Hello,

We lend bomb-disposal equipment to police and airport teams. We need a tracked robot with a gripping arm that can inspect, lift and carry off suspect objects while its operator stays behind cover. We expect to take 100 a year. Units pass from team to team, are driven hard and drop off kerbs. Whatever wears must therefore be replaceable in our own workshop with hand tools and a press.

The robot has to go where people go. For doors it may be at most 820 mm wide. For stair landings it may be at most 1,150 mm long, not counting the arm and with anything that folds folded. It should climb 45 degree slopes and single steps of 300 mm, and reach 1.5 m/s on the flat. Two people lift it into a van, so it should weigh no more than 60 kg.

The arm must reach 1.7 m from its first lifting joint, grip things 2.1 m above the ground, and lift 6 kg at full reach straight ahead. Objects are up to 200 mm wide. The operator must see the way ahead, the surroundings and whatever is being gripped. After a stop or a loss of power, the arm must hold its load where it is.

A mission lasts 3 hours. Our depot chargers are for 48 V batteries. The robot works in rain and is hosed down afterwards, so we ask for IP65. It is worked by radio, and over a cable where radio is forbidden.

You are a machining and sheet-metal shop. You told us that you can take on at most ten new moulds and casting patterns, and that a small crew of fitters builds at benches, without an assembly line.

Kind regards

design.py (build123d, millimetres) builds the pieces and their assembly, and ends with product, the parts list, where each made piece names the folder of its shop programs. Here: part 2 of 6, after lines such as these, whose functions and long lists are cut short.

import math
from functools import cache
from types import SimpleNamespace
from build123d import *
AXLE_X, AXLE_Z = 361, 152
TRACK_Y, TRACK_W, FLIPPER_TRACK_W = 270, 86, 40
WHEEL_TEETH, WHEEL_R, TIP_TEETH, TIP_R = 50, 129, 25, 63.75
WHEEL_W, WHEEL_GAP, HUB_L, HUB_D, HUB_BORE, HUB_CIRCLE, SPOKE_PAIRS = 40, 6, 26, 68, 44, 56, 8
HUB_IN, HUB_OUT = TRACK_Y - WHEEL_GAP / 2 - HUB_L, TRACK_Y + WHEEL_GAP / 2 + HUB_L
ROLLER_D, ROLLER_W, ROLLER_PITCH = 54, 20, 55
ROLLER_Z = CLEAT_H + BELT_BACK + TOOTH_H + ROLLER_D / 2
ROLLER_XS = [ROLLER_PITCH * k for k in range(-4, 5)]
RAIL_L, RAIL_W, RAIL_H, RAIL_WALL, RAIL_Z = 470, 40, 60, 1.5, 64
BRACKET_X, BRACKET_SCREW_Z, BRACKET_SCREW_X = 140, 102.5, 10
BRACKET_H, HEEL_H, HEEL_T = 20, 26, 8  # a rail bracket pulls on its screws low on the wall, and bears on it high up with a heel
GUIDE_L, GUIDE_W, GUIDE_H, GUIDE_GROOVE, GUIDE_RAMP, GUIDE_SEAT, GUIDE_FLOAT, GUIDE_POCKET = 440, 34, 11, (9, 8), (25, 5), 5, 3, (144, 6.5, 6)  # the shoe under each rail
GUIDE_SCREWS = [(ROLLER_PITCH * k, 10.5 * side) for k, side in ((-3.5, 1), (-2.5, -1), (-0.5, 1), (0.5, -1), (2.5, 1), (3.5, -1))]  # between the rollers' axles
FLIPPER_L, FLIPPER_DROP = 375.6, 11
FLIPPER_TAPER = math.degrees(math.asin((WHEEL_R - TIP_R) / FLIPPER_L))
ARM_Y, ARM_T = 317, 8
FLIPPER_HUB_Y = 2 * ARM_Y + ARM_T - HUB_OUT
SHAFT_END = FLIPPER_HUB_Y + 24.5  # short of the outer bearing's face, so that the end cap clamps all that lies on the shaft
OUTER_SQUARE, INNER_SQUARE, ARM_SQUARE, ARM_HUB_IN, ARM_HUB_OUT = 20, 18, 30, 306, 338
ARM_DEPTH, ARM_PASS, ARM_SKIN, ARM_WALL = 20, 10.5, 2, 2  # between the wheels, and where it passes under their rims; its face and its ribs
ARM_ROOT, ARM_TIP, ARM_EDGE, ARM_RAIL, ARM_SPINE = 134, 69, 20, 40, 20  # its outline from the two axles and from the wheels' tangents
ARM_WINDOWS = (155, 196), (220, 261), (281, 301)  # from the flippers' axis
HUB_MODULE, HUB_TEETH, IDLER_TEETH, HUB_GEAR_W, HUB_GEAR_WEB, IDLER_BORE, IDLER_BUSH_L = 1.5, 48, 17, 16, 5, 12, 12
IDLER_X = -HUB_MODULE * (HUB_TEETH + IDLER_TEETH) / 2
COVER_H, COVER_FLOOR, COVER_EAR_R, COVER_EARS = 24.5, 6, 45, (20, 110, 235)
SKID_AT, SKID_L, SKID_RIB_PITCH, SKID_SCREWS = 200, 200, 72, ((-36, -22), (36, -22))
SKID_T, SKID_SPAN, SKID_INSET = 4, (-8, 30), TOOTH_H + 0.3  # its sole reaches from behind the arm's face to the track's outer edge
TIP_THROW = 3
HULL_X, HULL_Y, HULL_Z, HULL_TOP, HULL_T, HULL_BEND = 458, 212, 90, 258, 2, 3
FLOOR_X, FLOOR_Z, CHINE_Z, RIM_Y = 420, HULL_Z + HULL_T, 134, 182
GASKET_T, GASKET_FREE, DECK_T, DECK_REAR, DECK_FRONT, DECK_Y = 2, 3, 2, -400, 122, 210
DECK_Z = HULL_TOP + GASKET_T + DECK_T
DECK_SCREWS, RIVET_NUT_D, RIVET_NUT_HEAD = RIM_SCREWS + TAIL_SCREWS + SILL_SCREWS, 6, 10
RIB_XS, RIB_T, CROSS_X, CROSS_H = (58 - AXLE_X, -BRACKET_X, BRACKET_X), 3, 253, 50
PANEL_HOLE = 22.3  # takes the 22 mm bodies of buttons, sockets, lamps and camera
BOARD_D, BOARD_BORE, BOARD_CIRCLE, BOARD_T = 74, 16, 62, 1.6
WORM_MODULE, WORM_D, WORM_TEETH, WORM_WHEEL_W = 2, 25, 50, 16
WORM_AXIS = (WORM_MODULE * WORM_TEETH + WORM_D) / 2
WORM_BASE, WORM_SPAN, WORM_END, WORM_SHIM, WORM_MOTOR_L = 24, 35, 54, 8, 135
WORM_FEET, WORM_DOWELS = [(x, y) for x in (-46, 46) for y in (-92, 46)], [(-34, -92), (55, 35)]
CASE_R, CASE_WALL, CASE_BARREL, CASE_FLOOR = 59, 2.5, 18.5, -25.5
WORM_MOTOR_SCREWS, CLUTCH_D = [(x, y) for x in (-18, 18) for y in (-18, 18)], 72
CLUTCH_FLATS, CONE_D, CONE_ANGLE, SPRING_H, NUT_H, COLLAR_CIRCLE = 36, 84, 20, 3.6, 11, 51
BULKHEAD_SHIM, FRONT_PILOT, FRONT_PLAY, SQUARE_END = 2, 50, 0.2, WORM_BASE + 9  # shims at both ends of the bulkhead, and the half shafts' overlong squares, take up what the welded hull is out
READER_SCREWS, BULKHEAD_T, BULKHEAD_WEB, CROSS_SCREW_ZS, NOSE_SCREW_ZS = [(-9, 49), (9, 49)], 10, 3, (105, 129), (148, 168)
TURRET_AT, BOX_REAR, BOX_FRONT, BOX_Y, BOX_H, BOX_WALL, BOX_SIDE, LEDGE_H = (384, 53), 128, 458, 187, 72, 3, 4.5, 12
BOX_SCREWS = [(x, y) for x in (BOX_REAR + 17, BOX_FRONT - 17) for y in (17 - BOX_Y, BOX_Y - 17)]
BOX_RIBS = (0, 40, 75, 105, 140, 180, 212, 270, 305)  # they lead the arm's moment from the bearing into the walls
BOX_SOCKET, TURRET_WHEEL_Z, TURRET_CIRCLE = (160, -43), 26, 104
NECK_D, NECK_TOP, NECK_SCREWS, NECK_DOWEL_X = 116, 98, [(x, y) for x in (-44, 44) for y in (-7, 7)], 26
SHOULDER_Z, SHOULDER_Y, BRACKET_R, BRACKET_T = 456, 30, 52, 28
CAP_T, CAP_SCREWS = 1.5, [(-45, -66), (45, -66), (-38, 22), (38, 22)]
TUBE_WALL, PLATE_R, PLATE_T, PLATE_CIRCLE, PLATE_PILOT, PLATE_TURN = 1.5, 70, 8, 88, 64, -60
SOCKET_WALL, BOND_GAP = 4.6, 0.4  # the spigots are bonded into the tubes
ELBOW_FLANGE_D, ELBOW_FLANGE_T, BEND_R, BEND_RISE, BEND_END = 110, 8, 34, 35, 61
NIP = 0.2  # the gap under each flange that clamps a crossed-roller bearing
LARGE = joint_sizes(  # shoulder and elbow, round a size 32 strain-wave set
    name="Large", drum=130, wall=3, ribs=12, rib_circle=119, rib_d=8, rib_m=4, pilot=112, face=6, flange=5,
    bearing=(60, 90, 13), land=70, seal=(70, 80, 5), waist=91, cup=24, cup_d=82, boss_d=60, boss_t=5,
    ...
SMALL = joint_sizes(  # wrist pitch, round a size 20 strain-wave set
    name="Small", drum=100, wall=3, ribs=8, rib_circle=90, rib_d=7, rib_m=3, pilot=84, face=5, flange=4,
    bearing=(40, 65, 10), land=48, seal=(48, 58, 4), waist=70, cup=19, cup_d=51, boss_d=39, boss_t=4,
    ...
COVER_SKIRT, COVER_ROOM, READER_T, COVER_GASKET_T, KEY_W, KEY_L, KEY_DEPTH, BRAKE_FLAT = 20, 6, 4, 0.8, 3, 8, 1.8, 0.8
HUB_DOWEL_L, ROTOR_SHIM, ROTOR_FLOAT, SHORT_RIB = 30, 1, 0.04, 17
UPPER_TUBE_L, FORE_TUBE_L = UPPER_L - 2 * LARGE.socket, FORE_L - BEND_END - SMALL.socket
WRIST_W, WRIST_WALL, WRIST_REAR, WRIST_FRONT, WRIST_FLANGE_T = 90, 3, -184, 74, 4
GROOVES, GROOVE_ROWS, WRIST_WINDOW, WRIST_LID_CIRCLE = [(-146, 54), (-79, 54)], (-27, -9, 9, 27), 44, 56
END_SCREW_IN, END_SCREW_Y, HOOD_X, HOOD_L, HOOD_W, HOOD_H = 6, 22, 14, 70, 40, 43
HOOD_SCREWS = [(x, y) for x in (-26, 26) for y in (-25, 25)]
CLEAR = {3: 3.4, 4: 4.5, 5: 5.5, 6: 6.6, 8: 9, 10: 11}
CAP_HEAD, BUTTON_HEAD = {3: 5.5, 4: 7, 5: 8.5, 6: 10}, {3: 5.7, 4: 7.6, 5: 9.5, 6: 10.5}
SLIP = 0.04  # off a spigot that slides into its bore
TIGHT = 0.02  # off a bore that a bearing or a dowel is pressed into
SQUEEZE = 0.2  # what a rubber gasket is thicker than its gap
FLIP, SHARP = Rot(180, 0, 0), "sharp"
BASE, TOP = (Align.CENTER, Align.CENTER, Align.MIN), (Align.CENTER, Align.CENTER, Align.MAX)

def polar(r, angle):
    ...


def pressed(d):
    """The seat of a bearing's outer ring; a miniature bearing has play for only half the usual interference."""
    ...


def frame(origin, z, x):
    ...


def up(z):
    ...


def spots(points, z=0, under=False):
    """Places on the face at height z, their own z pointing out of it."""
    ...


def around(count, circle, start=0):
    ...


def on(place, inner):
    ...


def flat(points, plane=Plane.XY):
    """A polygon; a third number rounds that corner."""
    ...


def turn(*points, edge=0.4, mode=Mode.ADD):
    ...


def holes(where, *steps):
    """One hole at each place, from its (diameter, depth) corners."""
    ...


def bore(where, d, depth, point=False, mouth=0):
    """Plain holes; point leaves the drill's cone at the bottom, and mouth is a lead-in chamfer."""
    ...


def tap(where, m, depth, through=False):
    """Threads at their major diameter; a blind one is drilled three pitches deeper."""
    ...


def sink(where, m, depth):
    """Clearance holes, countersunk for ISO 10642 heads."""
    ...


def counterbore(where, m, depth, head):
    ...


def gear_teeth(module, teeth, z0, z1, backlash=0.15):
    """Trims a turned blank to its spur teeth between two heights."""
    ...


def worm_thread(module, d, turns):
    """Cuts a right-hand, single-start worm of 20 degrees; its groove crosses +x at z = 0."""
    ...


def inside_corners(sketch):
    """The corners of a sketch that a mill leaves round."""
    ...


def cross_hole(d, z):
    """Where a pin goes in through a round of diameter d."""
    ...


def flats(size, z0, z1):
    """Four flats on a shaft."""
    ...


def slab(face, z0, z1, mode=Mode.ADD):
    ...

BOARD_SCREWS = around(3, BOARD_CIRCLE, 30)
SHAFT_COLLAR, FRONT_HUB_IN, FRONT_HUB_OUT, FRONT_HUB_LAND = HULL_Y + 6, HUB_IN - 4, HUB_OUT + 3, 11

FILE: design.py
def make_arm_hub():  # pressed into the flipper arm; 32 mm long on the shaft's square, where 250 N m press with 110 MPa
    square, end = OUTER_SQUARE + 0.24, ARM_Y + ARM_T - 0.3
    with BuildPart() as hub:
        turn((OUTER_SQUARE - 0.5, ARM_HUB_IN), (ARM_SQUARE - 0.2, ARM_HUB_IN), (ARM_SQUARE - 0.2, ARM_Y - 4), (42, ARM_Y - 4), (42, end), (ARM_SQUARE - 0.2, end), (ARM_SQUARE - 0.2, ARM_HUB_OUT), (OUTER_SQUARE - 0.5, ARM_HUB_OUT))
        with BuildSketch(Plane.XY.offset(ARM_Y)):
            Circle(22)
            RectangleRounded(ARM_SQUARE + 0.04, ARM_SQUARE + 0.04, 3.2, mode=Mode.SUBTRACT)
        extrude(amount=ARM_T, mode=Mode.SUBTRACT)
        with BuildSketch(Plane.XY.offset(ARM_HUB_IN)):
            RectangleRounded(square, square, 2.6)
        extrude(amount=ARM_HUB_OUT - ARM_HUB_IN, mode=Mode.SUBTRACT)
    return hub.part


def make_front_hub():  # two 6805 bearings
    length, spigot, seat = FRONT_HUB_OUT - FRONT_HUB_IN, HUB_BORE - 0.1, 37 - TIGHT
    with BuildPart() as hub:
        turn((seat, 0), (70, 0), (70, 4), (spigot, 4), (spigot, length), (seat, length), (seat, length - 7), (34, length - 7), (34, length - FRONT_HUB_LAND, SHARP), (39, length - FRONT_HUB_LAND), (39, FRONT_HUB_LAND), (34, FRONT_HUB_LAND, SHARP), (34, 7), (seat, 7))
        sink(spots(around(6, HUB_CIRCLE), under=True), 5, 4)
    return hub.part


RING_GROOVE = 42, 1.3  # diameter and width
HUB_RINGS = -RING_GROOVE[1], -HUB_GEAR_WEB - RING_GROOVE[1]  # where the grooves begin: behind a tip wheel, and behind a driven wheel's gear


def make_flipper_hub():  # two 6904 bearings; knurled where it is pressed in. Its wheel lies between the flange and a snap ring, however the nylon swells
    seat, spigot, end, (floor, wide) = 37 - TIGHT, HUB_BORE - SLIP, HUB_RINGS[1] - 2, RING_GROOVE
    grooves = [p for z in HUB_RINGS[::-1] for p in ((spigot, z, SHARP), (floor, z), (floor, z + wide), (spigot, z + wide, SHARP))]
    with BuildPart() as hub:
        turn((38, end), (spigot, end), *grooves, (spigot, 1), (HUB_BORE + 0.08, 2), (HUB_BORE + 0.08, HUB_L), (46, HUB_L), (46, HUB_L + 1.5),
             (seat, HUB_L + 1.5), (seat, 16), (33, 16), (33, 9), (seat, 9), (seat, -0.5), (38, -2))
    return hub.part


def make_hub_gear():  # hardened; its flanks bear 1120 MPa at the track drive's peak
    tip = HUB_MODULE * (HUB_TEETH + 2)
    with BuildPart() as gear:
        turn((HUB_BORE + 0.1, 0), (tip, 0), (tip, HUB_GEAR_W), (62.5, HUB_GEAR_W), (62.5, HUB_GEAR_WEB), (HUB_BORE + 0.1, HUB_GEAR_WEB))
        tap(spots(around(6, HUB_CIRCLE), under=True), 5, HUB_GEAR_WEB, through=True)
        gear_teeth(HUB_MODULE, HUB_TEETH, 0, HUB_GEAR_W)
    return gear.part


def make_idler():  # passes the drive through the flipper arm, from main wheel to flipper wheel
    tip, length = HUB_MODULE * (IDLER_TEETH + 2), FLIPPER_HUB_Y - HUB_OUT
    with BuildPart() as idler:
        turn((IDLER_BORE, 0), (tip, 0), (tip, length), (IDLER_BORE, length))
        gear_teeth(HUB_MODULE, IDLER_TEETH, 0, length)
    return idler.part


GEAR_COVER_SCREWS = [polar(COVER_EAR_R, a) for a in COVER_EARS]


def make_gear_cover():
    with BuildPart() as cover:
        with BuildSketch() as outline:
            Circle(41)
            with Locations((IDLER_X, 0)):
                Circle(18.5)
            with Locations(*GEAR_COVER_SCREWS):
                Circle(6.5)
            fillet([v for v in outline.vertices() if abs(Vector(v).length - 41) < 0.01 and abs(v.Y) > 1], 5.5)
        extrude(amount=COVER_H)
        bore([up(COVER_H)], 76.4, COVER_H)
        bore(spots([(IDLER_X, 0)], under=True), 31, COVER_H - COVER_FLOOR)
        bore([Pos(IDLER_X, 0, COVER_H)], 7.98, COVER_FLOOR)
        counterbore(spots(GEAR_COVER_SCREWS, COVER_H), 4, COVER_H, 5.5)
    return cover.part


def skid_place(edge):
    """Under the upper or lower run of a flipper track, in the flipper's coordinates; y points at the track."""
    return Rot(0, 0, -edge * FLIPPER_TAPER) * Pos(SKID_AT, edge * (WHEEL_R - SKID_INSET), ARM_DEPTH) * Rot(0, 0, 90 - 90 * edge)


def flipper_wedge(inset, start, end):
    """What lies between the two runs of a flipper track, that far inside the wheels' tangents."""
    side = lambda x: (WHEEL_R - inset - x * math.sin(math.radians(FLIPPER_TAPER))) / math.cos(math.radians(FLIPPER_TAPER))
    return flat([(x, k * side(x)) for x, k in ((start, 1), (start, -1), (end, -1), (end, 1))])


def arm_fields(bands):
    """Curved fields between two radii each, from the spine out to the rails."""
    with BuildSketch() as fields:
        add([Face(Wire.make_circle(outer), [Wire.make_circle(inner)]) for inner, outer in bands])
        add(flipper_wedge(ARM_RAIL, 60, 320), mode=Mode.INTERSECT)
        Rectangle(2 * ARM_WINDOWS[2][0] - 2, ARM_SPINE, mode=Mode.SUBTRACT)
        fillet(fields.vertices(), 5.5)
    return fields.sketch


def arm_blank():
    """The flipper arm's outline and windows."""
    with BuildPart() as blank:
        with BuildSketch() as outline:
            add(flipper_wedge(ARM_EDGE, 100, 322))
            Circle(ARM_ROOT - 1, mode=Mode.SUBTRACT)
            with Locations((FLIPPER_L, 0)):
                Circle(ARM_TIP - 1, mode=Mode.SUBTRACT)
                Circle(19)
            spine = [(0, 24), (ARM_ROOT + 6, 32), (ARM_WINDOWS[2][1], 23), (FLIPPER_L, 14)]
            add(flat(spine + [(x, -y) for x, y in spine[::-1]]))
            Circle(COVER_EAR_R + 6.5)
            with Locations((IDLER_X, 0)):
                Circle(21)
            fillet(inside_corners(outline), 6.5)
        extrude(amount=ARM_DEPTH)
        slab(arm_fields(ARM_WINDOWS), 0, ARM_DEPTH, Mode.SUBTRACT)
    return blank.part


def make_flipper_arm():  # a ribbed tray: the track's pull at the drive's peak, 460 N, toes the tip wheel by half a degree
    floor, edges = ARM_DEPTH - ARM_SKIN, [ARM_ROOT + 2, *(r for window in ARM_WINDOWS for r in window)]
    with BuildPart() as arm:
        add(arm_blank())
        for edge in (1, -1):  # from the side toward the hull, wings, bars and spine are hollowed down to the face
            with BuildSketch(Plane(skid_place(edge) * up(-ARM_DEPTH))) as wing:
                with Locations((0, SKID_INSET - ARM_RAIL + ARM_WALL)):
                    Rectangle(280, ARM_RAIL, align=(Align.CENTER, Align.MIN))
                with Locations(*((x, y - 7) for x, y in SKID_SCREWS)):
                    SlotCenterToCenter(14, 10, rotation=90, mode=Mode.SUBTRACT)
                fillet([v for v in wing.vertices().group_by(Axis.Y)[0] if abs(v.X) < SKID_L / 2], 5.5)
            extrude(amount=floor, mode=Mode.SUBTRACT)
        slab(arm_fields([(inner + ARM_WALL, outer - ARM_WALL) for inner, outer in zip(edges[::2], edges[1::2])]), 0, floor, Mode.SUBTRACT)
        with BuildSketch():
            with Locations((72, 0)):
                RectangleRounded(28, 38, 5.5)
            with Locations((209, 0)):
                RectangleRounded(138, ARM_SPINE - 2 * ARM_WALL, 5.5)
        extrude(amount=floor, mode=Mode.SUBTRACT)
        turn((182, ARM_PASS), (2 * ARM_ROOT, ARM_PASS), (2 * ARM_ROOT, ARM_DEPTH), (182, ARM_DEPTH), edge=0, mode=Mode.SUBTRACT)  # under the wheels' rims
        holes(spots([(FLIPPER_L, 0)], ARM_DEPTH), (2 * ARM_TIP, 0), (2 * ARM_TIP, ARM_DEPTH - ARM_PASS), (0, ARM_DEPTH - ARM_PASS))
        with BuildSketch(Plane.XY.offset(ARM_T)):  # seats for the gear cover and the tip axle
            Circle(COVER_EAR_R + 8)
            Rectangle(-2 * IDLER_X, 2 * COVER_EAR_R, align=(Align.MAX, Align.CENTER))
            with Locations((FLIPPER_L, 0)):
                Circle(22)
        extrude(amount=ARM_DEPTH, mode=Mode.SUBTRACT)
        with BuildSketch():
            RectangleRounded(ARM_SQUARE, ARM_SQUARE, 3)
        extrude(amount=ARM_T, mode=Mode.SUBTRACT)
        bore([Pos(IDLER_X, 0, ARM_T)], 30, ARM_T)
        tap(spots(GEAR_COVER_SCREWS + [(x, -y) for x, y in GEAR_COVER_SCREWS], ARM_T), 4, ARM_T, through=True)
        tap([p for edge in (1, -1) for p in on(skid_place(edge), spots(SKID_SCREWS))], 5, 12)
        sink(spots([(FLIPPER_L, TIP_THROW)], under=True), 8, ARM_T)
    return arm.part


def make_skid():
    back, front = SKID_SPAN
    with BuildPart() as skid:
        extrude(flat([(0, back), (0, front), (-SKID_T, front), (-SKID_T, SKID_T), (-33, SKID_T), (-33, 0), (-SKID_T, 0), (-SKID_T, back)], Plane.YZ), SKID_L / 2, both=True)
        for x in (-SKID_RIB_PITCH, 0, SKID_RIB_PITCH):
            extrude(flat([(-SKID_T, SKID_T), (-SKID_T, front - 2), (-33, SKID_T + 4), (-33, SKID_T)], Plane.YZ.offset(x)), 2, both=True)
        for end in (-1, 1):  # the track runs on and off over ramps
            slab(flat([(end * SKID_L / 2, -2), (end * SKID_L / 2, 5), (end * (SKID_L / 2 - 14), 5)]), back, front, Mode.SUBTRACT)
        bore(spots(SKID_SCREWS, SKID_T), CLEAR[5], SKID_T)
    return skid.part


def make_tip_axle():  # turned about its screw, it tensions the flipper track
    collar, end = FLIPPER_HUB_Y - ARM_Y - ARM_T, SHAFT_END - ARM_Y - ARM_T
    with BuildPart() as axle:
        turn((0, 0), (30, 0), (30, collar - 4), (25, collar - 4), (25, collar), (20, collar), (20, end), (0, end))
        with Locations((-18.5, 0), (18.5, 0)):
            Box(10, 30, collar - 4, align=BASE, mode=Mode.SUBTRACT)
        tap([up(end)], 6, 14)
        tap(spots([(0, TIP_THROW)], under=True), 8, 14)
    return axle.part


def make_shaft_spacer():  # leads the end cap's force from the bearings onto the flipper arm
    end, floor = FLIPPER_HUB_Y - ARM_Y - ARM_T, ARM_HUB_OUT + 0.5 - ARM_Y - ARM_T
    with BuildPart() as spacer:
        turn((ARM_SQUARE, 0), (42, 0), (42, 4), (35, 4), (35, end - 1), (25, end - 1), (25, end), (20.1, end), (20.1, floor), (ARM_SQUARE, floor))
    return spacer.part


def make_end_cap():
    with BuildPart() as cap:
        turn((0, 0), (25, 0), (25, 4.2), (0, 4.2))
        sink([up(4.2)], 6, 4.2)
    return cap.part


def make_rail():
    with BuildPart() as rail:
        with BuildSketch(Plane.YZ):
            RectangleRounded(RAIL_W, RAIL_H, 3)
            RectangleRounded(RAIL_W - 2 * RAIL_WALL, RAIL_H - 2 * RAIL_WALL, 3 - RAIL_WALL, mode=Mode.SUBTRACT)
        extrude(amount=RAIL_L / 2, both=True)
        bore([frame((x, RAIL_W / 2, ROLLER_Z - RAIL_Z), (0, 1, 0), (1, 0, 0)) for x in ROLLER_XS], 9.97, RAIL_W)
        bore(spots(GUIDE_SCREWS, -RAIL_H / 2, under=True), RIVET_NUT_D, RAIL_WALL)
    return rail.part


def make_track_guide():  # z = 0 lies on the rail. The track's lugs run in its groove; on a stair's nose between two rollers the teeth slide on its sole, at 2.6 MPa
    (wide, deep), (long, drop), end = GUIDE_GROOVE, GUIDE_RAMP, GUIDE_L / 2
    sole = [(end, 0), (end, drop - GUIDE_H), (end - long, -GUIDE_H)]
    flank = [(end, wide / 2 + 4), (end - 16, wide / 2)]
    with BuildPart() as guide:
        extrude(flat(sole + [(-x, z) for x, z in sole[::-1]], Plane.XZ), GUIDE_W / 2, both=True)
        flank += [(-x, y) for x, y in flank[::-1]]
        slab(flat(flank + [(x, -y) for x, y in flank[::-1]]), -GUIDE_H, deep - GUIDE_H, Mode.SUBTRACT)
        for width, z0, z1 in ((RIVET_NUT_HEAD + 0.2, -GASKET_T, 0), (CLEAR[4], -GUIDE_H, 0), (BUTTON_HEAD[4] + 0.6, -GUIDE_H, -GUIDE_SEAT)):  # slots let it grow with the heat
            with BuildSketch(Plane.XY.offset(z0)):
                with Locations(*GUIDE_SCREWS):
                    SlotCenterToCenter(GUIDE_FLOAT, width)
            extrude(amount=z1 - z0, mode=Mode.SUBTRACT)
        with BuildSketch():  # pockets between the screws of each side
            with Locations(*(((a[0] + b[0]) / 2, a[1]) for a, b in zip(GUIDE_SCREWS, GUIDE_SCREWS[2:]))):
                SlotOverall(*GUIDE_POCKET[:2])
        extrude(amount=-GUIDE_POCKET[2], mode=Mode.SUBTRACT)
    return guide.part


def make_rail_bracket():  # stands on the rail; y points away from the hull
    reach, wide = TRACK_Y + RAIL_W / 2 - 6 - HULL_Y, 36
    with BuildPart() as bracket:
        with BuildSketch():
            with Locations((0, reach / 2)):
                Rectangle(wide, reach)
            with Locations((0, reach / 2 + 9)):
                RectangleRounded(28, reach - 26, 6, mode=Mode.SUBTRACT)
        extrude(amount=BRACKET_H)
        with BuildSketch():
            Rectangle(wide, HEEL_T, align=(Align.CENTER, Align.MIN))
        extrude(amount=HEEL_H)
        tap([frame((x, 0, BRACKET_SCREW_Z - RAIL_Z - RAIL_H / 2), (0, -1, 0), (1, 0, 0)) for x in (-BRACKET_SCREW_X, BRACKET_SCREW_X)], 6, 16)
    return bracket.part


ROLLER_Y = RAIL_W / 2 + 1
ROLLER_BEARING, ROLLER_SEAT = ROLLER_Y + 8, 21.9


def make_roller():  # one 608 bearing; cored from behind between six ribs
    with BuildPart() as roller:
        turn((17, 5.5), (27.4, 5.5), (27.4, 0), (ROLLER_D - 0.4, 0), (ROLLER_D, ROLLER_W / 2), (ROLLER_D - 0.4, ROLLER_W), (22.9, ROLLER_W), (21, ROLLER_W - 1), (21, 8), (17, 8), edge=0)
        bore([up(ROLLER_W)], ROLLER_SEAT, ROLLER_W - 8)
        with BuildSketch():
            Circle(ROLLER_D / 2 - 3)
            Circle(13.7, mode=Mode.SUBTRACT)
            with PolarLocations(0, 3, angular_range=180):
                Rectangle(ROLLER_D, 2, mode=Mode.SUBTRACT)
        extrude(amount=ROLLER_W - 2.5, taper=0.6, mode=Mode.SUBTRACT)
        turn((0, 0), (ROLLER_D - 5.9, 0), (ROLLER_D - 6.1, 5.5), (0, 5.5), edge=0, mode=Mode.SUBTRACT)
    return roller.part


def make_roller_axle():
    end = ROLLER_BEARING + 6.9
    with BuildPart() as axle:
        turn((0, -end), (8, -end), (8, -ROLLER_BEARING), (10, -ROLLER_BEARING), (10, ROLLER_BEARING), (8, ROLLER_BEARING), (8, end), (0, end), edge=0.3)
        tap([up(end), FLIP * up(end)], 5, 12)
    return axle.part


# ---------------------------------------------------------------- worm sets, turret and shoulder


def make_worm():  # a slot in its end takes the gearmotor's cross pin, and passes no thrust
    tip, end, dog = WORM_D + 2 * WORM_MODULE, WORM_SPAN + 9, 1 - WORM_END
    with BuildPart() as worm:
        turn((8, dog), (14.6, dog), (14.6, -end - 0.5), (15, -end), (15, -WORM_SPAN), (19.5, -WORM_SPAN), (19.5, -18), (tip, -15), (tip, 15), (19.5, 18), (19.5, WORM_SPAN), (15, WORM_SPAN), (15, end),
             (8, end), (8, -16), (0, -16), (0, -22), (8, -22))
        worm_thread(WORM_MODULE, WORM_D, 4)
        with Locations(up(dog)):
            Box(WORM_PIN_D + 0.2, 20, WORM_SLOT, align=BASE, mode=Mode.SUBTRACT)
    return worm.part


WORM_PIN_D, WORM_PIN_AT, WORM_SLOT = 3, 4.5, 6.5  # the pin's place is from the gearmotor's face
WORM_PIN = Rot(0, 0, -90) * cross_hole(14, WORM_PIN_AT - WORM_END)
CLUTCH_FACE, CLUTCH_WEB, CLUTCH_RING, PRESSURE_BACK = 1, 8, 11, -WORM_WHEEL_W / 2
CONE = [(round(CONE_D + 2 * (CLUTCH_FACE + PRESSURE_BACK) * math.tan(math.radians(CONE_ANGLE)), 1), CLUTCH_FACE), (CONE_D, -PRESSURE_BACK)]  # each side of the clutch, from the wheel's middle


def case_outline(*parts):
    """The round of the gear case, blended into its other parts."""
    with BuildSketch() as outline:
        Circle(CASE_R)
        add(list(parts))
        fillet(inside_corners(outline), 8.5)
    return outline.sketch


def make_gear_case():  # holds worm, wheel and clutch in grease; two 7002 bearings, and a 6807 or a lip seal in its floor
    strip = lambda x0, x1, y: flat([(x0, -20), (x0, y), (x1, y), (x1, -20)])
    flange, foot = strip(-WORM_END, 13 - WORM_END, -WORM_AXIS - 23), WORM_FEET[0][1] - 6
    barrel = flat([(-WORM_END, -20), (-WORM_END, -WORM_AXIS - 23), (13 - WORM_END, -WORM_AXIS - 23), (-28, -WORM_AXIS - CASE_BARREL), (WORM_END - 4, -WORM_AXIS - CASE_BARREL), (WORM_END - 4, -20)])
    ears = [flat([(k * x, y, *r) for x, y, *r in ((30, 30), (30, 50), (50, 54, 4), (62, 36, 4), (56, 12))]) for k in (1, -1)]
    motor = frame((-WORM_END, -WORM_AXIS, 0), (-1, 0, 0), (0, 1, 0))
    with BuildPart() as case:
        slab(case_outline(flange), CASE_FLOOR, -CASE_BARREL)
        slab(case_outline(barrel), -CASE_BARREL, CASE_BARREL)
        slab(case_outline(strip(-WORM_END, -27, foot), strip(38, WORM_END, foot), *ears), CASE_BARREL, WORM_BASE)
        with Locations(up(CASE_FLOOR)):
            Cylinder(26.5, CASE_FLOOR + WORM_BASE + 9, align=TOP)
        bore([up(WORM_BASE)], 2 * (CASE_R - CASE_WALL), WORM_BASE - CASE_FLOOR - 2.2)
        bore([up(CASE_FLOOR + 2.2)], 47 - TIGHT, CASE_FLOOR + 2.2 + WORM_BASE + 7)
        bore([up(-WORM_BASE - 9) * FLIP], 43, 2)
        bore([motor], 32 - TIGHT, WORM_END + WORM_SPAN + 9)
        bore([motor], 25, WORM_END + WORM_SPAN + 11)
        tap(on(motor, spots(WORM_MOTOR_SCREWS)), 4, 9)
        bore(spots(WORM_FEET, WORM_BASE), CLEAR[5], WORM_BASE - CASE_BARREL)
        bore(spots(WORM_DOWELS, WORM_BASE), 6.03, WORM_BASE - CASE_BARREL)
        bore([READER_LEAD], 6, 9)
    return case.part


READER_LEAD = frame((-math.sqrt(CASE_R ** 2 - 20 ** 2) - 2, 20, 12), (-1, 0, 0), (0, 1, 0))  # for the grommet of the encoder's lead


def make_clutch_hub():  # joins the two flipper shafts; M40 x 1.5 for the clutch nut
    end = WORM_BASE + 7
    with BuildPart() as hub:
        turn((0, -end), (35, -end), (35, -WORM_BASE), (40, -WORM_BASE), (40, CLUTCH_FACE), *CONE, (CONE_D, 9), (CLUTCH_D, 9), (CLUTCH_D, CLUTCH_RING + 5),
             (40, CLUTCH_RING + 5), (40, WORM_BASE), (35, WORM_BASE), (35, end), (0, end))
        flats(CLUTCH_FLATS, -WORM_BASE, -CLUTCH_FACE)
        turn((41, CLUTCH_WEB), (CLUTCH_D - 5, CLUTCH_WEB), (CLUTCH_D - 5, WORM_BASE), (41, WORM_BASE), edge=0, mode=Mode.SUBTRACT)
        Box(INNER_SQUARE, INNER_SQUARE, 2 * end, mode=Mode.SUBTRACT)
    return hub.part


def make_pressure_plate():  # the loose cone; it slides on the flats, so that a slipping clutch turns neither spring nor nut
    (small, face), (large, back) = CONE
    with BuildPart() as plate:
        with BuildSketch(Plane.XY.offset(-back - 0.5)) as hole:
            Circle(20.3)
            Rectangle(CLUTCH_FLATS + 0.1, CLUTCH_FLATS + 0.1, mode=Mode.INTERSECT)
        turn((CLUTCH_FLATS - 1, -back), (large - 0.4, -back), (large - 0.4, 0.55 - back), (small, -face), (CLUTCH_FLATS - 1, -face), edge=0)
        extrude(hole.sketch, back, mode=Mode.SUBTRACT)
    return plate.part


def make_bulkhead():  # closes the flippers' gear case and spans from cross member to nose; one 6807 bearing; +y points at the hull's floor
    rear, front, low = CROSS_X + BULKHEAD_SHIM - AXLE_X, HULL_X - HULL_T - BULKHEAD_SHIM - AXLE_X, AXLE_Z - FLOOR_Z - 1
    ends = [(rear, [AXLE_Z - z for z in CROSS_SCREW_ZS], -1), (front, [AXLE_Z - z for z in NOSE_SCREW_ZS], 1)]
    outline = flat([(rear, low), (rear, 14), (-WORM_END, -100, 6), (WORM_END, -100, 6), (WORM_END + 6, -48, 12), (front, -25), (front, 13), (52, low)])
    with BuildPart() as bulkhead:
        slab(outline, 0, BULKHEAD_WEB)
        with BuildSketch() as bosses:
            Circle(27)
            for x, ys, way in ends:
                add(flat([(x, ys[0] + 8), (x - 23 * way, ys[0] + 8), (x - 23 * way, ys[1] - 8), (x, ys[1] - 8)]))
            with Locations((0, READER_SCREWS[0][1])):
                SlotCenterToCenter(18, 9)
            for dowel in WORM_DOWELS:
                add(SlotArc(Edge.make_line(dowel, min(WORM_FEET, key=lambda p: math.dist(p, dowel))), 12, mode=Mode.PRIVATE))
            with Locations(*(p for p in WORM_FEET if p[0] * p[1] < 0)):
                Circle(6)
        extrude(amount=BULKHEAD_T)
        slab(flat([(-22, -92, 5.5), (34, -92, 5.5), (34, -64, 5.5), (-22, -64, 5.5)]), 0, BULKHEAD_WEB, Mode.SUBTRACT)
        bore([FLIP], 47 - TIGHT, 7)
        bore([FLIP], 43, BULKHEAD_T)
        tap(spots(WORM_FEET, under=True), 5, BULKHEAD_T, through=True)
        bore(spots(WORM_DOWELS, under=True), 5.98, BULKHEAD_T)
        tap(spots(READER_SCREWS, under=True), 3, BULKHEAD_T, through=True)
        tap([frame((x, y, BULKHEAD_T / 2), (way, 0, 0), (0, 1, 0)) for x, ys, way in ends for y in ys], 6, 15)
    return bulkhead.part


def box_outline(inset, z, notched=True):
    """The turret box in plan, with room for a bolt in each corner."""
    x0, x1, y, n = BOX_REAR + inset, BOX_FRONT - inset, BOX_Y - inset, 30
    points = []
    for x, i, k in ((x0, 1, -1), (x1, -1, -1), (x1, -1, 1), (x0, 1, 1)):
        notch = [(x, k * (y - n), 11 - inset), (x + i * n, k * (y - n), 9 + inset), (x + i * n, k * y, 11 - inset)]
        points += (notch if i * k < 0 else notch[::-1]) if notched else [(x, k * y, 8 - inset)]
    return up(z) * flat(points).outer_wire()


BOX_PADS, BOSS_Z = [(TURRET_AT[0] + x, TURRET_AT[1] + y) for x, y in WORM_FEET + WORM_DOWELS], TURRET_WHEEL_Z + WORM_BASE


BOX_LEAN = math.tan(math.radians(1.5))


def box_body(stock=0):
    """The solid outside of the turret box, with stock on its rim and its top."""
    with BuildPart() as body:
        add(Solid.make_loft([box_outline(z * BOX_LEAN + max(0, z + 1.5 - BOX_H), z) for z in (-stock, BOX_H - 1.5, BOX_H + stock)], ruled=True))
        add(Solid.make_loft([box_outline(1 + z * BOX_LEAN, z, notched=False) for z in (-stock, LEDGE_H)], ruled=True))
    return body.part

def box_room(stock=0):
    """Its inside, round the bearing's boss, the pads of the worm drive and the ribs."""
    ceiling = BOX_H - BOX_WALL
    high = ceiling - BOSS_Z + stock
    with BuildPart() as room:
        add(Solid.make_loft([box_outline(BOX_SIDE + z * BOX_LEAN, z) for z in (-stock, ceiling)], ruled=True))
        with Locations(Pos(*TURRET_AT, ceiling)):
            Cone(CASE_R - stock * BOX_LEAN, CASE_R + (high - stock) * BOX_LEAN, high, align=TOP, mode=Mode.SUBTRACT)
        with Locations(*spots(BOX_PADS, ceiling)):
            Cone(7.5 - stock * BOX_LEAN, 7.5 + (high - stock) * BOX_LEAN, high, align=TOP, mode=Mode.SUBTRACT)
        for angle in BOX_RIBS:
            rib = Plane((*TURRET_AT, 0), x_dir=(*polar(1, angle + 90), 0), z_dir=(*polar(1, angle), 0))
            extrude(flat([(-2.7, ceiling), (-2.2, BOSS_Z + 1), (2.2, BOSS_Z + 1), (2.7, ceiling)], rib.offset(50)), BOX_FRONT - BOX_REAR, dir=rib.z_dir, mode=Mode.SUBTRACT)
        with Locations(Pos(*TURRET_AT, BOX_H + stock)):
            Cone(40, 38.5, BOX_H - BOSS_Z + 2 * stock, align=TOP)
    return room.part


def make_turret_box():
    axis = Pos(*TURRET_AT)
    with BuildPart() as box:
        add(box_body())
        add(box_room(), mode=Mode.SUBTRACT)
        bore([axis * up(BOX_H)], LARGE.bearing[1], BOX_H - TURRET_SEAT)
        bore([axis * up(BOX_H)], 84, BOX_H - BOSS_Z)
        tap(on(axis, spots(around(8, TURRET_CIRCLE, 22.5), BOX_H)), 4, 13)
        tap(spots(BOX_PADS[:4], BOSS_Z, under=True), 5, 12)
        bore(spots(BOX_PADS[4:], BOSS_Z, under=True), 5.98, 11, point=True)
        tap(on(axis, spots(READER_SCREWS, BOSS_Z, under=True)), 3, 8)
        bore(spots(BOX_SCREWS, LEDGE_H), CLEAR[6], LEDGE_H)
        bore(spots([BOX_SOCKET], BOX_H), PANEL_HOLE, BOX_WALL)
    return box.part


def retainer(j, d, circle, count, start=0):
    """Clamps the outer ring of a crossed-roller bearing and holds its seal. It bears on that ring alone, and stays clear of the housing."""
    seat, face = j.bearing[1] - SLIP, j.face - NIP
    turn((j.seal[1], 0), (d, 0), (d, face), (seat, face), (seat, j.seat), (j.seal[1], j.seat))
    sink(spots(around(count, circle, start), under=True), j.rib_m, face)


def make_turret_ring():
    with BuildPart() as ring:
        retainer(LARGE, NECK_D, TURRET_CIRCLE, 8, 22.5)
    return ring.part


NECK_UNDER, TURRET_SEAT = BOX_H + LARGE.face + 1, BOX_H - 1 - LARGE.bearing[2]
NECK_RECESS, NECK_END, COLLAR_SEAT = NECK_TOP - 9, TURRET_WHEEL_Z - WORM_BASE - 8, CLUTCH_FACE + 7
NECK_THREAD = TURRET_WHEEL_Z - WORM_BASE + 1
COLLAR_SCREWS = around(8, COLLAR_CIRCLE, 22.5)


def make_neck():  # z from the deck; M40 x 1.5 for the clutch nut
    with BuildPart() as neck:
        turn((28, NECK_END), (35, NECK_END), (35, NECK_THREAD), (40, NECK_THREAD), (40, TURRET_SEAT - 3), (60, TURRET_SEAT - 3), (60, BOX_H - 1), (LARGE.land, BOX_H - 1), (LARGE.land, NECK_RECESS), (NECK_D - 6, NECK_RECESS), (NECK_D - 6, NECK_UNDER, SHARP),
             (NECK_D, NECK_UNDER), (NECK_D, NECK_TOP - 2), (NECK_D - 4, NECK_TOP), (18, NECK_TOP), (18, NECK_RECESS + 3, SHARP), (28, NECK_RECESS + 3))
        flats(CLUTCH_FLATS, NECK_THREAD, TURRET_WHEEL_Z - CLUTCH_FACE)
        tap(spots(COLLAR_SCREWS, TURRET_SEAT - 3, under=True), 4, 11)
        bore(spots(NECK_SCREWS, NECK_TOP), CLEAR[6], NECK_TOP - NECK_RECESS)
        bore(spots([(-NECK_DOWEL_X, 0), (NECK_DOWEL_X, 0)], NECK_TOP), 5.98, NECK_TOP - NECK_RECESS + 1, point=True)
    return neck.part


def make_clutch_collar():  # z from the worm wheel's middle; its eight screws clamp the turret bearing's inner ring
    top = TURRET_SEAT - TURRET_WHEEL_Z
    with BuildPart() as collar:
        turn((40.05, CLUTCH_FACE), *CONE, (CONE_D, 9), (CLUTCH_D, 9), (CLUTCH_D, top), (60.05, top), (60.05, CLUTCH_FACE + 12), (40.05, CLUTCH_FACE + 12))
        counterbore(spots(COLLAR_SCREWS, CLUTCH_FACE, under=True), 4, 12, COLLAR_SEAT - CLUTCH_FACE)
    return collar.part


PLATE_BACK, PLATE_DOWELS = -1 - PLATE_T, around(2, PLATE_CIRCLE, 90)
BRACKET_BACK, BRACKET_FOOT = PLATE_BACK - BRACKET_T, DECK_Z + NECK_TOP - SHOULDER_Z


def bracket_outline():
    with BuildSketch() as outline:
        Circle(BRACKET_R)
        Rectangle(2 * BRACKET_R, -BRACKET_FOOT, align=(Align.CENTER, Align.MAX))
    return outline.sketch


def make_shoulder_bracket():  # in the shoulder's coordinates, behind its joint plate
    foot = frame((0, BRACKET_FOOT, PLATE_BACK - BRACKET_T / 2), (0, -1, 0), (1, 0, 0))
    with BuildPart() as bracket:
        slab(bracket_outline(), BRACKET_BACK, PLATE_BACK)
        with Locations(up(PLATE_BACK)):
            Cylinder(PLATE_PILOT / 2 - SLIP, 1.8, align=BASE)
        with BuildSketch(Plane.XY.offset(BRACKET_BACK)) as room:
            Circle(35)
            Rectangle(24, 60, align=(Align.CENTER, Align.MAX))
            with Locations((0, -65)):
                Rectangle(74, 34)
            fillet([v for v in room.vertices() if abs(v.X) > 30 and v.Y < -40], 6)
        extrude(amount=BRACKET_T - 3, mode=Mode.SUBTRACT)
        bore([up(PLATE_BACK + 2)], 56, 6)
        counterbore(spots(around(6, PLATE_CIRCLE), BRACKET_BACK, under=True), 6, BRACKET_T, 6.2)
        bore(on(Rot(0, 0, PLATE_TURN), spots(PLATE_DOWELS, PLATE_BACK)), 6.03, 6, point=True)
        tap(spots(CAP_SCREWS, BRACKET_BACK, under=True), 3, 8)
        tap(on(foot, spots(NECK_SCREWS)), 6, 15)
        bore(on(foot, spots([(-NECK_DOWEL_X, 0), (NECK_DOWEL_X, 0)])), 6.03, 9, point=True)
        bore([foot], 18, 14)
    return bracket.part


def make_bracket_cap():
    with BuildPart() as cap:
        slab(bracket_outline(), -CAP_T, 0)
        bore(spots(CAP_SCREWS), CLEAR[3], CAP_T)
    return cap.part


# ---------------------------------------------------------------- joint cartridges and arm


def rib_spots(j):
    return around(j.ribs, j.rib_circle)


def cover_spots(j):
    return around(4, j.rib_circle)


def hub_spots(j, inner=False):
    """The screws of the flexspline (inner), or those of the output plate, which leave two places to dowels."""
    every = around(j.hub_screws, j.hub_circle, 180 / j.hub_screws * inner)
    return every if inner else [p for k, p in enumerate(every) if k % (j.hub_screws // 2)]


def hub_dowels(j):
    return around(2, j.hub_circle)


def spline_spots(j):
    return around(j.spline_screws, j.spline_circle)


def brake_spots(j):
    return around(3, j.brake_circle, 90)


def reader_spots(j):
    return around(3, j.reader_d - 7, 90)


def socket_place(j):
    """Where the tube ends on a drum; z runs along the tube and x points at the drum's axis."""
    return frame((j.socket, j.offset, j.middle), (1, 0, 0), (0, -1, 0))


def pin_place(j, d):
    """The screw that pins collar, tube and spigot, in the socket's coordinates."""
    return frame((-d / 2, 0, j.collar / 2), (-1, 0, 0), (0, 1, 0))


def spigot_d(j):
    return j.tube - 2 * TUBE_WALL - BOND_GAP


def drum_room(j, z0, z1):
    """The inside of a drum, between the ribs that take its screws; only the four under the cover's screws run its whole length."""
    with BuildPart() as room:
        for ribs, start in ((rib_spots(j), z0), (cover_spots(j), max(z0, j.start + SHORT_RIB))):
            with BuildSketch(Plane.XY.offset(start)):
                Circle(j.drum / 2 - j.wall)
                with Locations(*ribs):
                    Circle(j.rib_d / 2, mode=Mode.SUBTRACT)
            extrude(amount=z1 - start)
    return room.part


def socket_room(j, length):
    """The cable way from the tube into the drum."""
    r = j.tube / 2 - SOCKET_WALL
    with BuildPart() as room:
        with BuildSketch(Plane((0, j.offset, j.middle), x_dir=(1, 0, 0), z_dir=(0, 0, 1))):
            with BuildLine():
                RadiusArc((0, r), (-r, 0), -r)
                Polyline((-r, 0), (length, 0), (length, r), (0, r))
            make_face()
        revolve(axis=Axis((0, j.offset, j.middle), (1, 0, 0)))
    return room.part


def drum_body(j, stock=0):
    """The solid outside of a drum: the tube's socket passes it off-centre and curls into it."""
    r = j.tube / 2
    mouth = Face(Wire.make_circle(r, Plane((0, j.offset, j.middle), x_dir=(0, 0, 1), z_dir=(1, 0, 0))))
    with BuildPart() as body:
        revolve(mouth, Axis((0, j.offset - r - 1, 0), (0, 0, 1)), 135)
        extrude(mouth, j.socket + stock, dir=(1, 0, 0))
        with Locations(up(j.start - stock)):
            Cylinder(j.drum / 2, j.end - j.start + 2 * stock, align=BASE, rotation=(0, 0, 270))
        with Locations(socket_place(j)):
            Cylinder(spigot_d(j) / 2 + stock, j.spigot, align=BASE)
    return body.part


def drum(j):
    with BuildPart() as shell:
        add(drum_body(j))
        add([drum_room(j, j.start, j.end), socket_room(j, j.socket + j.spigot)], mode=Mode.SUBTRACT)
        bore([up(j.start) * FLIP], j.pilot, 4)
        tap(spots(rib_spots(j), j.start, under=True), j.rib_m, 11)
        tap(spots(cover_spots(j), j.end), j.rib_m, 11)
        tap([socket_place(j) * pin_place(j, j.tube)], 5, 7, through=True)
    return shell.part


def cover_plug(j):
    return polar(0.33 * j.drum, 90)


def joint_cover(j):
    """Four facets sunk into a low dome leave a cross of ribs. Its skirt makes room for the driver board's plugs; z = 0 is the top of the skirt."""
    inside, r = j.rib_circle - 2 * j.rib_m - 4, j.drum / 2
    with BuildPart() as cover:
        turn((inside, -COVER_SKIRT), (j.drum, -COVER_SKIRT), (j.drum, 6), (j.drum - 8, 10), (j.drum - 14, 10), (j.drum / 4, 14.5), (j.drum / 6, 14.5, SHARP), (j.drum / 6, 13.5), (0, 13.5), (0, 8), (inside, 8))
        with BuildSketch(Plane.XY.offset(-COVER_SKIRT)) as room:  # between the screws the skirt is thinned
            Circle(r - 2.5)
            with Locations(*cover_spots(j)):
                Circle(j.rib_m + 1.5, mode=Mode.SUBTRACT)
            fillet(room.vertices(), 6.2)
        extrude(amount=COVER_SKIRT + COVER_ROOM, mode=Mode.SUBTRACT)
        with BuildSketch(Plane.XY.offset(10)):
            for k in range(4):
                add(Rot(0, 0, 90 * k) * flat([(r / 4.4, -r / 9, 3.2), (r, -r + 3), (r, r - 3), (r / 4.4, r / 9, 3.2)]))
        extrude(amount=5, mode=Mode.SUBTRACT)
        bore(spots([cover_plug(j)], 10), 12, 0.6)  # the round mark in one facet
        counterbore(spots(cover_spots(j), 10), j.rib_m, 10 + COVER_SKIRT, 4.5)
    return cover.part


def cover_gasket(j):
    free = COVER_GASKET_T + SQUEEZE
    with BuildPart() as gasket:
        turn((j.pilot - 4, 0), (j.drum, 0), (j.drum, free), (j.pilot - 4, free), edge=0)
        bore(spots(cover_spots(j), free), j.rib_m + 0.2, free)
    return gasket.part


def bearing_ring(j):
    with BuildPart() as ring:
        retainer(j, j.drum, j.rib_circle, j.ribs)
    return ring.part


def gear_housing(j):  # ties the circular spline to the output bearing
    pilot, seat, inside, neck = j.pilot - SLIP, j.bearing[1], j.cup_d + 2, j.bearing[1] + 8
    waist = [(neck, j.cup), (j.waist, j.cup), (j.waist, j.spline - 9), (j.spline_d, j.spline - 9)] if j.waist < j.spline_d else [(neck, j.cup), (j.waist, j.cup)]
    with BuildPart() as housing:
        turn((seat, j.face), (j.drum, j.face), (j.drum, j.start), (pilot, j.start), (pilot, j.start + 3), (neck, j.start + 3), *waist, (j.spline_d, j.spline),
             (inside, j.spline), (inside, j.seat_end), (seat, j.seat_end))
        bore(spots(rib_spots(j), j.start), CLEAR[j.rib_m], j.flange)
        tap(spots(spline_spots(j), j.spline), j.spline_m, 9 if j.waist < j.spline_d else 10, through=j.waist < j.spline_d)
    return housing.part


def output_hub(j):  # carries the flexspline, and the rotor's front bearing
    seat, pilot, spigot, (_, outer, wide) = j.bearing[0], j.hub_pilot - SLIP, j.hub_spigot - SLIP, j.rotor_bearing
    with BuildPart() as hub:
        turn((j.conduit[0], j.seat - 2), (spigot, j.seat - 2), (spigot, j.seat + NIP), (seat, j.seat + NIP), (seat, j.seat_end), (j.land, j.seat_end), (j.land, j.cup), (pilot, j.cup), (pilot, j.boss_top),
             (pressed(outer), j.boss_top), (pressed(outer), j.boss_top - wide), (outer - 3, j.boss_top - wide), (outer - 3, j.boss_top - wide - 1), (j.conduit[0], j.boss_top - wide - 1))
        tap(spots(hub_spots(j) + hub_spots(j, True), j.cup), j.hub_m, j.cup - j.seat - NIP, through=True)
        bore(spots(hub_dowels(j), j.cup), j.hub_m - TIGHT, j.cup - j.seat - NIP)
    return hub.part


def conduit(j):  # leads the cables through the joint and turns the output encoder
    outside, inside, end = j.conduit[0] + 0.03, j.conduit[1], j.brake_top + 5
    with BuildPart() as tube:
        turn((inside, j.seat - 2), (outside, j.seat - 2), (outside, end), (inside, end), edge=0.2)
    return tube.part


def key_place(j):
    """The floor of the wave generator's keyway in the rotor shaft; x runs along the shaft."""
    return frame((j.rotor_bearing[0] / 2 + 1 - KEY_DEPTH, 0, j.spline_top - 1.5 - KEY_L / 2), (1, 0, 0), (0, 0, 1))


def rotor_shaft(j):  # a DIN 6885 key drives the wave generator, and a flat takes the brake's hub
    d, start, collar, end = j.rotor_bearing[0], j.boss_top - j.rotor_bearing[2], j.spline_top - 1, j.brake_top + 2
    shoulder = j.rear_wall - ROTOR_SHIM - ROTOR_FLOAT
    with BuildPart() as shaft:
        turn((j.shaft_bore, start), (d, start), (d, j.boss_top), (d + 2, j.boss_top), (d + 2, collar), (d + 7, collar), (d + 7, collar + 5), (d + 2, collar + 5), (d + 2, shoulder),
             (d, shoulder), (d, end), (j.shaft_bore, end), edge=0.3)
        with BuildSketch(Plane(key_place(j))):
            SlotOverall(KEY_L, KEY_W)
        extrude(amount=KEY_W, mode=Mode.SUBTRACT)
        with Locations((d / 2 - BRAKE_FLAT, 0, j.back)):
            Box(d, d, end - j.back, align=(Align.MIN, Align.CENTER, Align.MIN), mode=Mode.SUBTRACT)
    return shaft.part


def motor_housing(j):
    stator, (d, outer, wide) = j.stator[0], j.rotor_bearing
    body = stator + 5 if j.spline_d > BOARD_D else j.spline_d
    flange = [(j.spline_d, j.spline_top + 5), (body, j.spline_top + 5)] if body < j.spline_d else []
    back = [(body, j.rear_wall + 3), (j.brake_d, j.rear_wall + 3), (j.brake_d, j.back)] if flange else [(body, j.back)]
    with BuildPart() as housing:
        turn((stator, j.spline_top + 1.6), (j.cup_d + 4, j.spline_top + 1.6), (j.cup_d + 4, j.spline_top), (j.spline_d, j.spline_top), *flange, *back, (outer - 3, j.back), (outer - 3, j.rear_wall + wide), (pressed(outer), j.rear_wall + wide), (pressed(outer), j.rear_wall),
             (stator - 4, j.rear_wall), (stator - 4, j.rear_wall - 1), (stator, j.rear_wall - 1))
        bore(spots(spline_spots(j), j.spline_top, under=True), CLEAR[j.spline_m], 5 if flange else j.back - j.spline_top)
        tap(spots(brake_spots(j), j.back), 3, j.back - j.rear_wall, through=True)
        if not j.post_on:
            tap(spots(BOARD_SCREWS, j.back), 3, j.back - j.rear_wall)
        bore(spots([(-j.lead_r, 0)], j.back), 4.5, j.back - j.rear_wall + 1)
    return housing.part


def tube_collar(j):
    r, ear, half = j.tube / 2, j.tube / 2 + 11, j.collar / 2
    with BuildPart() as collar:
        with BuildSketch() as outline:
            Circle(r + 4)
            Rectangle(ear + 9, 22, align=(Align.MIN, Align.CENTER))
            fillet([v for v in outline.vertices() if 0 < v.X < r + 5 and abs(v.Y) > 1], 5.5)
            Circle(r + 0.03, mode=Mode.SUBTRACT)
            Rectangle(ear + 9, 3, align=(Align.MIN, Align.CENTER), mode=Mode.SUBTRACT)
        extrude(amount=j.collar)
        fillet(collar.edges().filter_by(Axis.Y).group_by(Axis.X)[-1], 9)
        counterbore([clamp_place(j)], 5, 11, 3)
        tap([clamp_place(j) * up(-11)], 5, 11, through=True)
        bore([pin_place(j, j.tube + 8)], CLEAR[5], 5)
    return collar.part


def clamp_place(j):
    return frame((j.tube / 2 + 11, 11, j.collar / 2), (0, 1, 0), (1, 0, 0))


def arm_tube(j, length):
    with BuildPart() as tube:
        turn((j.tube - 2 * TUBE_WALL, 0), (j.tube, 0), (j.tube, length), (j.tube - 2 * TUBE_WALL, length), edge=0)
        bore([pin_place(j, j.tube), up(length - j.collar) * pin_place(j, j.tube)], 5.1, 3)
    return tube.part


def make_large_drum():
    return drum(LARGE)


def make_small_drum():
    return drum(SMALL)


def make_large_cover():
    return joint_cover(LARGE)


def make_small_cover():
    return joint_cover(SMALL)


def make_large_cover_gasket():
    return cover_gasket(LARGE)


def make_small_cover_gasket():
    return cover_gasket(SMALL)


def make_large_bearing_ring():
    return bearing_ring(LARGE)


def make_small_bearing_ring():
    return bearing_ring(SMALL)


def make_large_gear_housing():
    return gear_housing(LARGE)


def make_small_gear_housing():
    return gear_housing(SMALL)


def make_large_output_hub():
    return output_hub(LARGE)


def make_small_output_hub():
    return output_hub(SMALL)


def make_large_conduit():
    return conduit(LARGE)


def make_small_conduit():
    return conduit(SMALL)


def make_large_rotor_shaft():
    return rotor_shaft(LARGE)


def make_small_rotor_shaft():
    return rotor_shaft(SMALL)


def make_large_motor_housing():
    return motor_housing(LARGE)


def make_small_motor_housing():
    return motor_housing(SMALL)


def make_large_collar():
    return tube_collar(LARGE)


def make_small_collar():
    return tube_collar(SMALL)


def make_upper_tube():
    return arm_tube(LARGE, UPPER_TUBE_L)


def make_forearm_tube():
    return arm_tube(SMALL, FORE_TUBE_L)


def output_boss(j, way):
    """The corners of a joint's output plate where it clamps the bearing and takes the hub's spigot."""
    return (j.land, -1), (j.land, j.seat), (j.hub_spigot, j.seat), (j.hub_spigot, j.seat - 2.2), (way, j.seat - 2.2)


def make_joint_plate():
    with BuildPart() as plate:
        turn((20, PLATE_BACK + 2), (PLATE_PILOT, PLATE_BACK + 2), (PLATE_PILOT, PLATE_BACK), (2 * PLATE_R - 1, PLATE_BACK), (2 * PLATE_R - 1, -1), *output_boss(LARGE, 20))
        with BuildSketch(Plane.XY.offset(PLATE_BACK)):
            RegularPolygon(PLATE_R, 10, rotation=6)
        extrude(amount=LARGE.seat - PLATE_BACK, mode=Mode.INTERSECT)
        counterbore(spots(hub_spots(LARGE), PLATE_BACK + 2, under=True), 6, 14, 6.5)
        bore(spots(hub_dowels(LARGE), PLATE_BACK + 2, under=True), 6.03, 14)
        tap(spots(around(6, PLATE_CIRCLE), PLATE_BACK, under=True), 6, PLATE_T, through=True)
        bore(spots(PLATE_DOWELS, PLATE_BACK, under=True), 5.98, PLATE_T)
        turn((PLATE_CIRCLE + 12, PLATE_BACK + 3), (LARGE.drum - 4, PLATE_BACK + 3), (LARGE.drum - 4, -1), (PLATE_CIRCLE + 12, -1), edge=0, mode=Mode.SUBTRACT)
    return plate.part


ELBOW_FACE = PLATE_BACK - ELBOW_FLANGE_T
ELBOW_SCREWS, BEND_BASE = around(6, PLATE_CIRCLE)[1:], ELBOW_FACE  # the forearm covers the sixth place
BEND_SOCKET = frame((BEND_END, 0, BEND_BASE - BEND_RISE), (1, 0, 0), (0, -1, 0))


def bend_body(stock=0):
    """The solid outside of the bend that takes the forearm off the elbow's axis, on its flange."""
    straight = BEND_BASE - BEND_RISE + BEND_R
    mouth = lambda plane: Face(Wire.make_circle(SMALL.tube / 2, plane))
    with BuildPart() as body:
        pilot, face = PLATE_PILOT - 2 * SLIP + 2 * stock, PLATE_BACK + stock
        turn((0, ELBOW_FACE), (ELBOW_FLANGE_D - 4, ELBOW_FACE), (ELBOW_FLANGE_D, ELBOW_FACE + 2), (ELBOW_FLANGE_D, face), (pilot, face), (pilot, face + 1.8), (0, face + 1.8), edge=0)
        extrude(mouth(Plane.XY.offset(straight)), BEND_RISE - BEND_R)
        fillet(body.edges().filter_by_position(Axis.Z, ELBOW_FACE, ELBOW_FACE).sort_by(SortBy.LENGTH)[0], 0.8)
        revolve(mouth(Plane.XY.offset(straight)), Axis((BEND_R, 0, straight), (0, -1, 0)), 90)
        extrude(mouth(Plane(BEND_SOCKET).offset(BEND_R - BEND_END)), BEND_END - BEND_R + stock)
        with Locations(BEND_SOCKET):
            Cylinder(spigot_d(SMALL) / 2 + stock, SMALL.spigot, align=BASE)
    return body.part


def bend_room(past=0):
    with BuildPart() as room:
        with Locations(BEND_SOCKET):
            turn_in = BEND_END - BEND_R
            with Locations(up(-turn_in)):
                Cylinder(SMALL.tube / 2 - SOCKET_WALL, turn_in + SMALL.spigot + past, align=BASE)
                Cone(12, SMALL.tube / 2 - SOCKET_WALL, 18, align=TOP)
    return room.part


def make_elbow_bend():
    with BuildPart() as bend:
        add(bend_body())
        add(bend_room(), mode=Mode.SUBTRACT)
        bore([Pos(4, 0, BEND_BASE) * Rot(0, -24, 0) * up(18)], 30, 58, point=True)
        sink(spots(ELBOW_SCREWS, ELBOW_FACE, under=True), 6, ELBOW_FLANGE_T)
        bore(spots(PLATE_DOWELS, PLATE_BACK), 6.03, 5, point=True)
        tap([BEND_SOCKET * pin_place(SMALL, SMALL.tube)], 5, 7, through=True)
    return bend.part


# ---------------------------------------------------------------- wrist and gripper

ROLL = frame((0, 0, 0), (1, 0, 0), (0, 1, 0))  # turned pieces of the wrist have their z along the hand
WRIST_IN = WRIST_W - 2 * WRIST_WALL - 0.2
END_SCREWS = [Rot(90 * k, 0, 0) * Pos(0, y, WRIST_W / 2) for k in range(4) for y in (-END_SCREW_Y, END_SCREW_Y)]


def wrist_wall(k, x=0):
    """The top, near, bottom or far wall of the wrist box, z pointing outward."""
    return Rot(90 * k, 0, 0) * Pos(x, 0, WRIST_W / 2)


def make_wrist_flange():
    back = -1 - WRIST_FLANGE_T
    with BuildPart() as flange:
        turn((SMALL.conduit[0], back - WRIST_WALL), (18 - SLIP, back - WRIST_WALL), (18 - SLIP, back), (80, back), (80, -1), *output_boss(SMALL, SMALL.conduit[0]))
        bore(spots(hub_spots(SMALL), SMALL.seat), CLEAR[4], SMALL.seat - back)
        bore(spots(hub_dowels(SMALL), SMALL.seat), 4.03, SMALL.seat - back)
    return flange.part


def make_wrist_box():
    with BuildPart() as box:
        with BuildSketch(Plane.YZ.offset(WRIST_REAR)):
            RectangleRounded(WRIST_W, WRIST_W, 6)
            RectangleRounded(WRIST_W - 2 * WRIST_WALL, WRIST_W - 2 * WRIST_WALL, 6 - WRIST_WALL, mode=Mode.SUBTRACT)
        extrude(amount=WRIST_FRONT - WRIST_REAR)
        for k in (0, 1, 3):
            with BuildSketch(Plane(wrist_wall(k))):
                for x, length in GROOVES:
                    with Locations(*((x, y) for y in GROOVE_ROWS)):
                        SlotOverall(length, 8)
            extrude(amount=-1, mode=Mode.SUBTRACT)
        bore([wrist_wall(1)], 18, WRIST_WALL)
        bore(on(wrist_wall(1), spots(hub_spots(SMALL))), CLEAR[4], WRIST_WALL)
        bore(on(wrist_wall(1), spots(hub_dowels(SMALL))), 4.03, WRIST_WALL)
        bore([wrist_wall(3)], WRIST_WINDOW, WRIST_WALL)  # for the driver
        tap(on(wrist_wall(3), spots(around(4, WRIST_LID_CIRCLE))), 3, WRIST_WALL, through=True)
        for k in (0, 2):
            tap(on(wrist_wall(k, HOOD_X), spots(HOOD_SCREWS)), 3, WRIST_WALL, through=True)
            bore([wrist_wall(k, HOOD_X - 24)], 12, WRIST_WALL)
        sink(on(Pos(WRIST_FRONT - END_SCREW_IN), END_SCREWS) + on(Pos(WRIST_REAR + END_SCREW_IN), END_SCREWS[::2]), 3, WRIST_WALL)
    return box.part


def make_wrist_lid():
    with BuildPart() as lid:
        Cylinder(33, 2, align=BASE)
        bore(spots(around(4, WRIST_LID_CIRCLE), 2), CLEAR[3], 2)
    return lid.part


def wrist_plug(z0, z1, size):
    with BuildSketch(Plane.XY.offset(z0)) as outline:
        RectangleRounded(size, size, 6 - (WRIST_W - size) / 2 + 0.1 * (size < WRIST_W))
    return outline.sketch
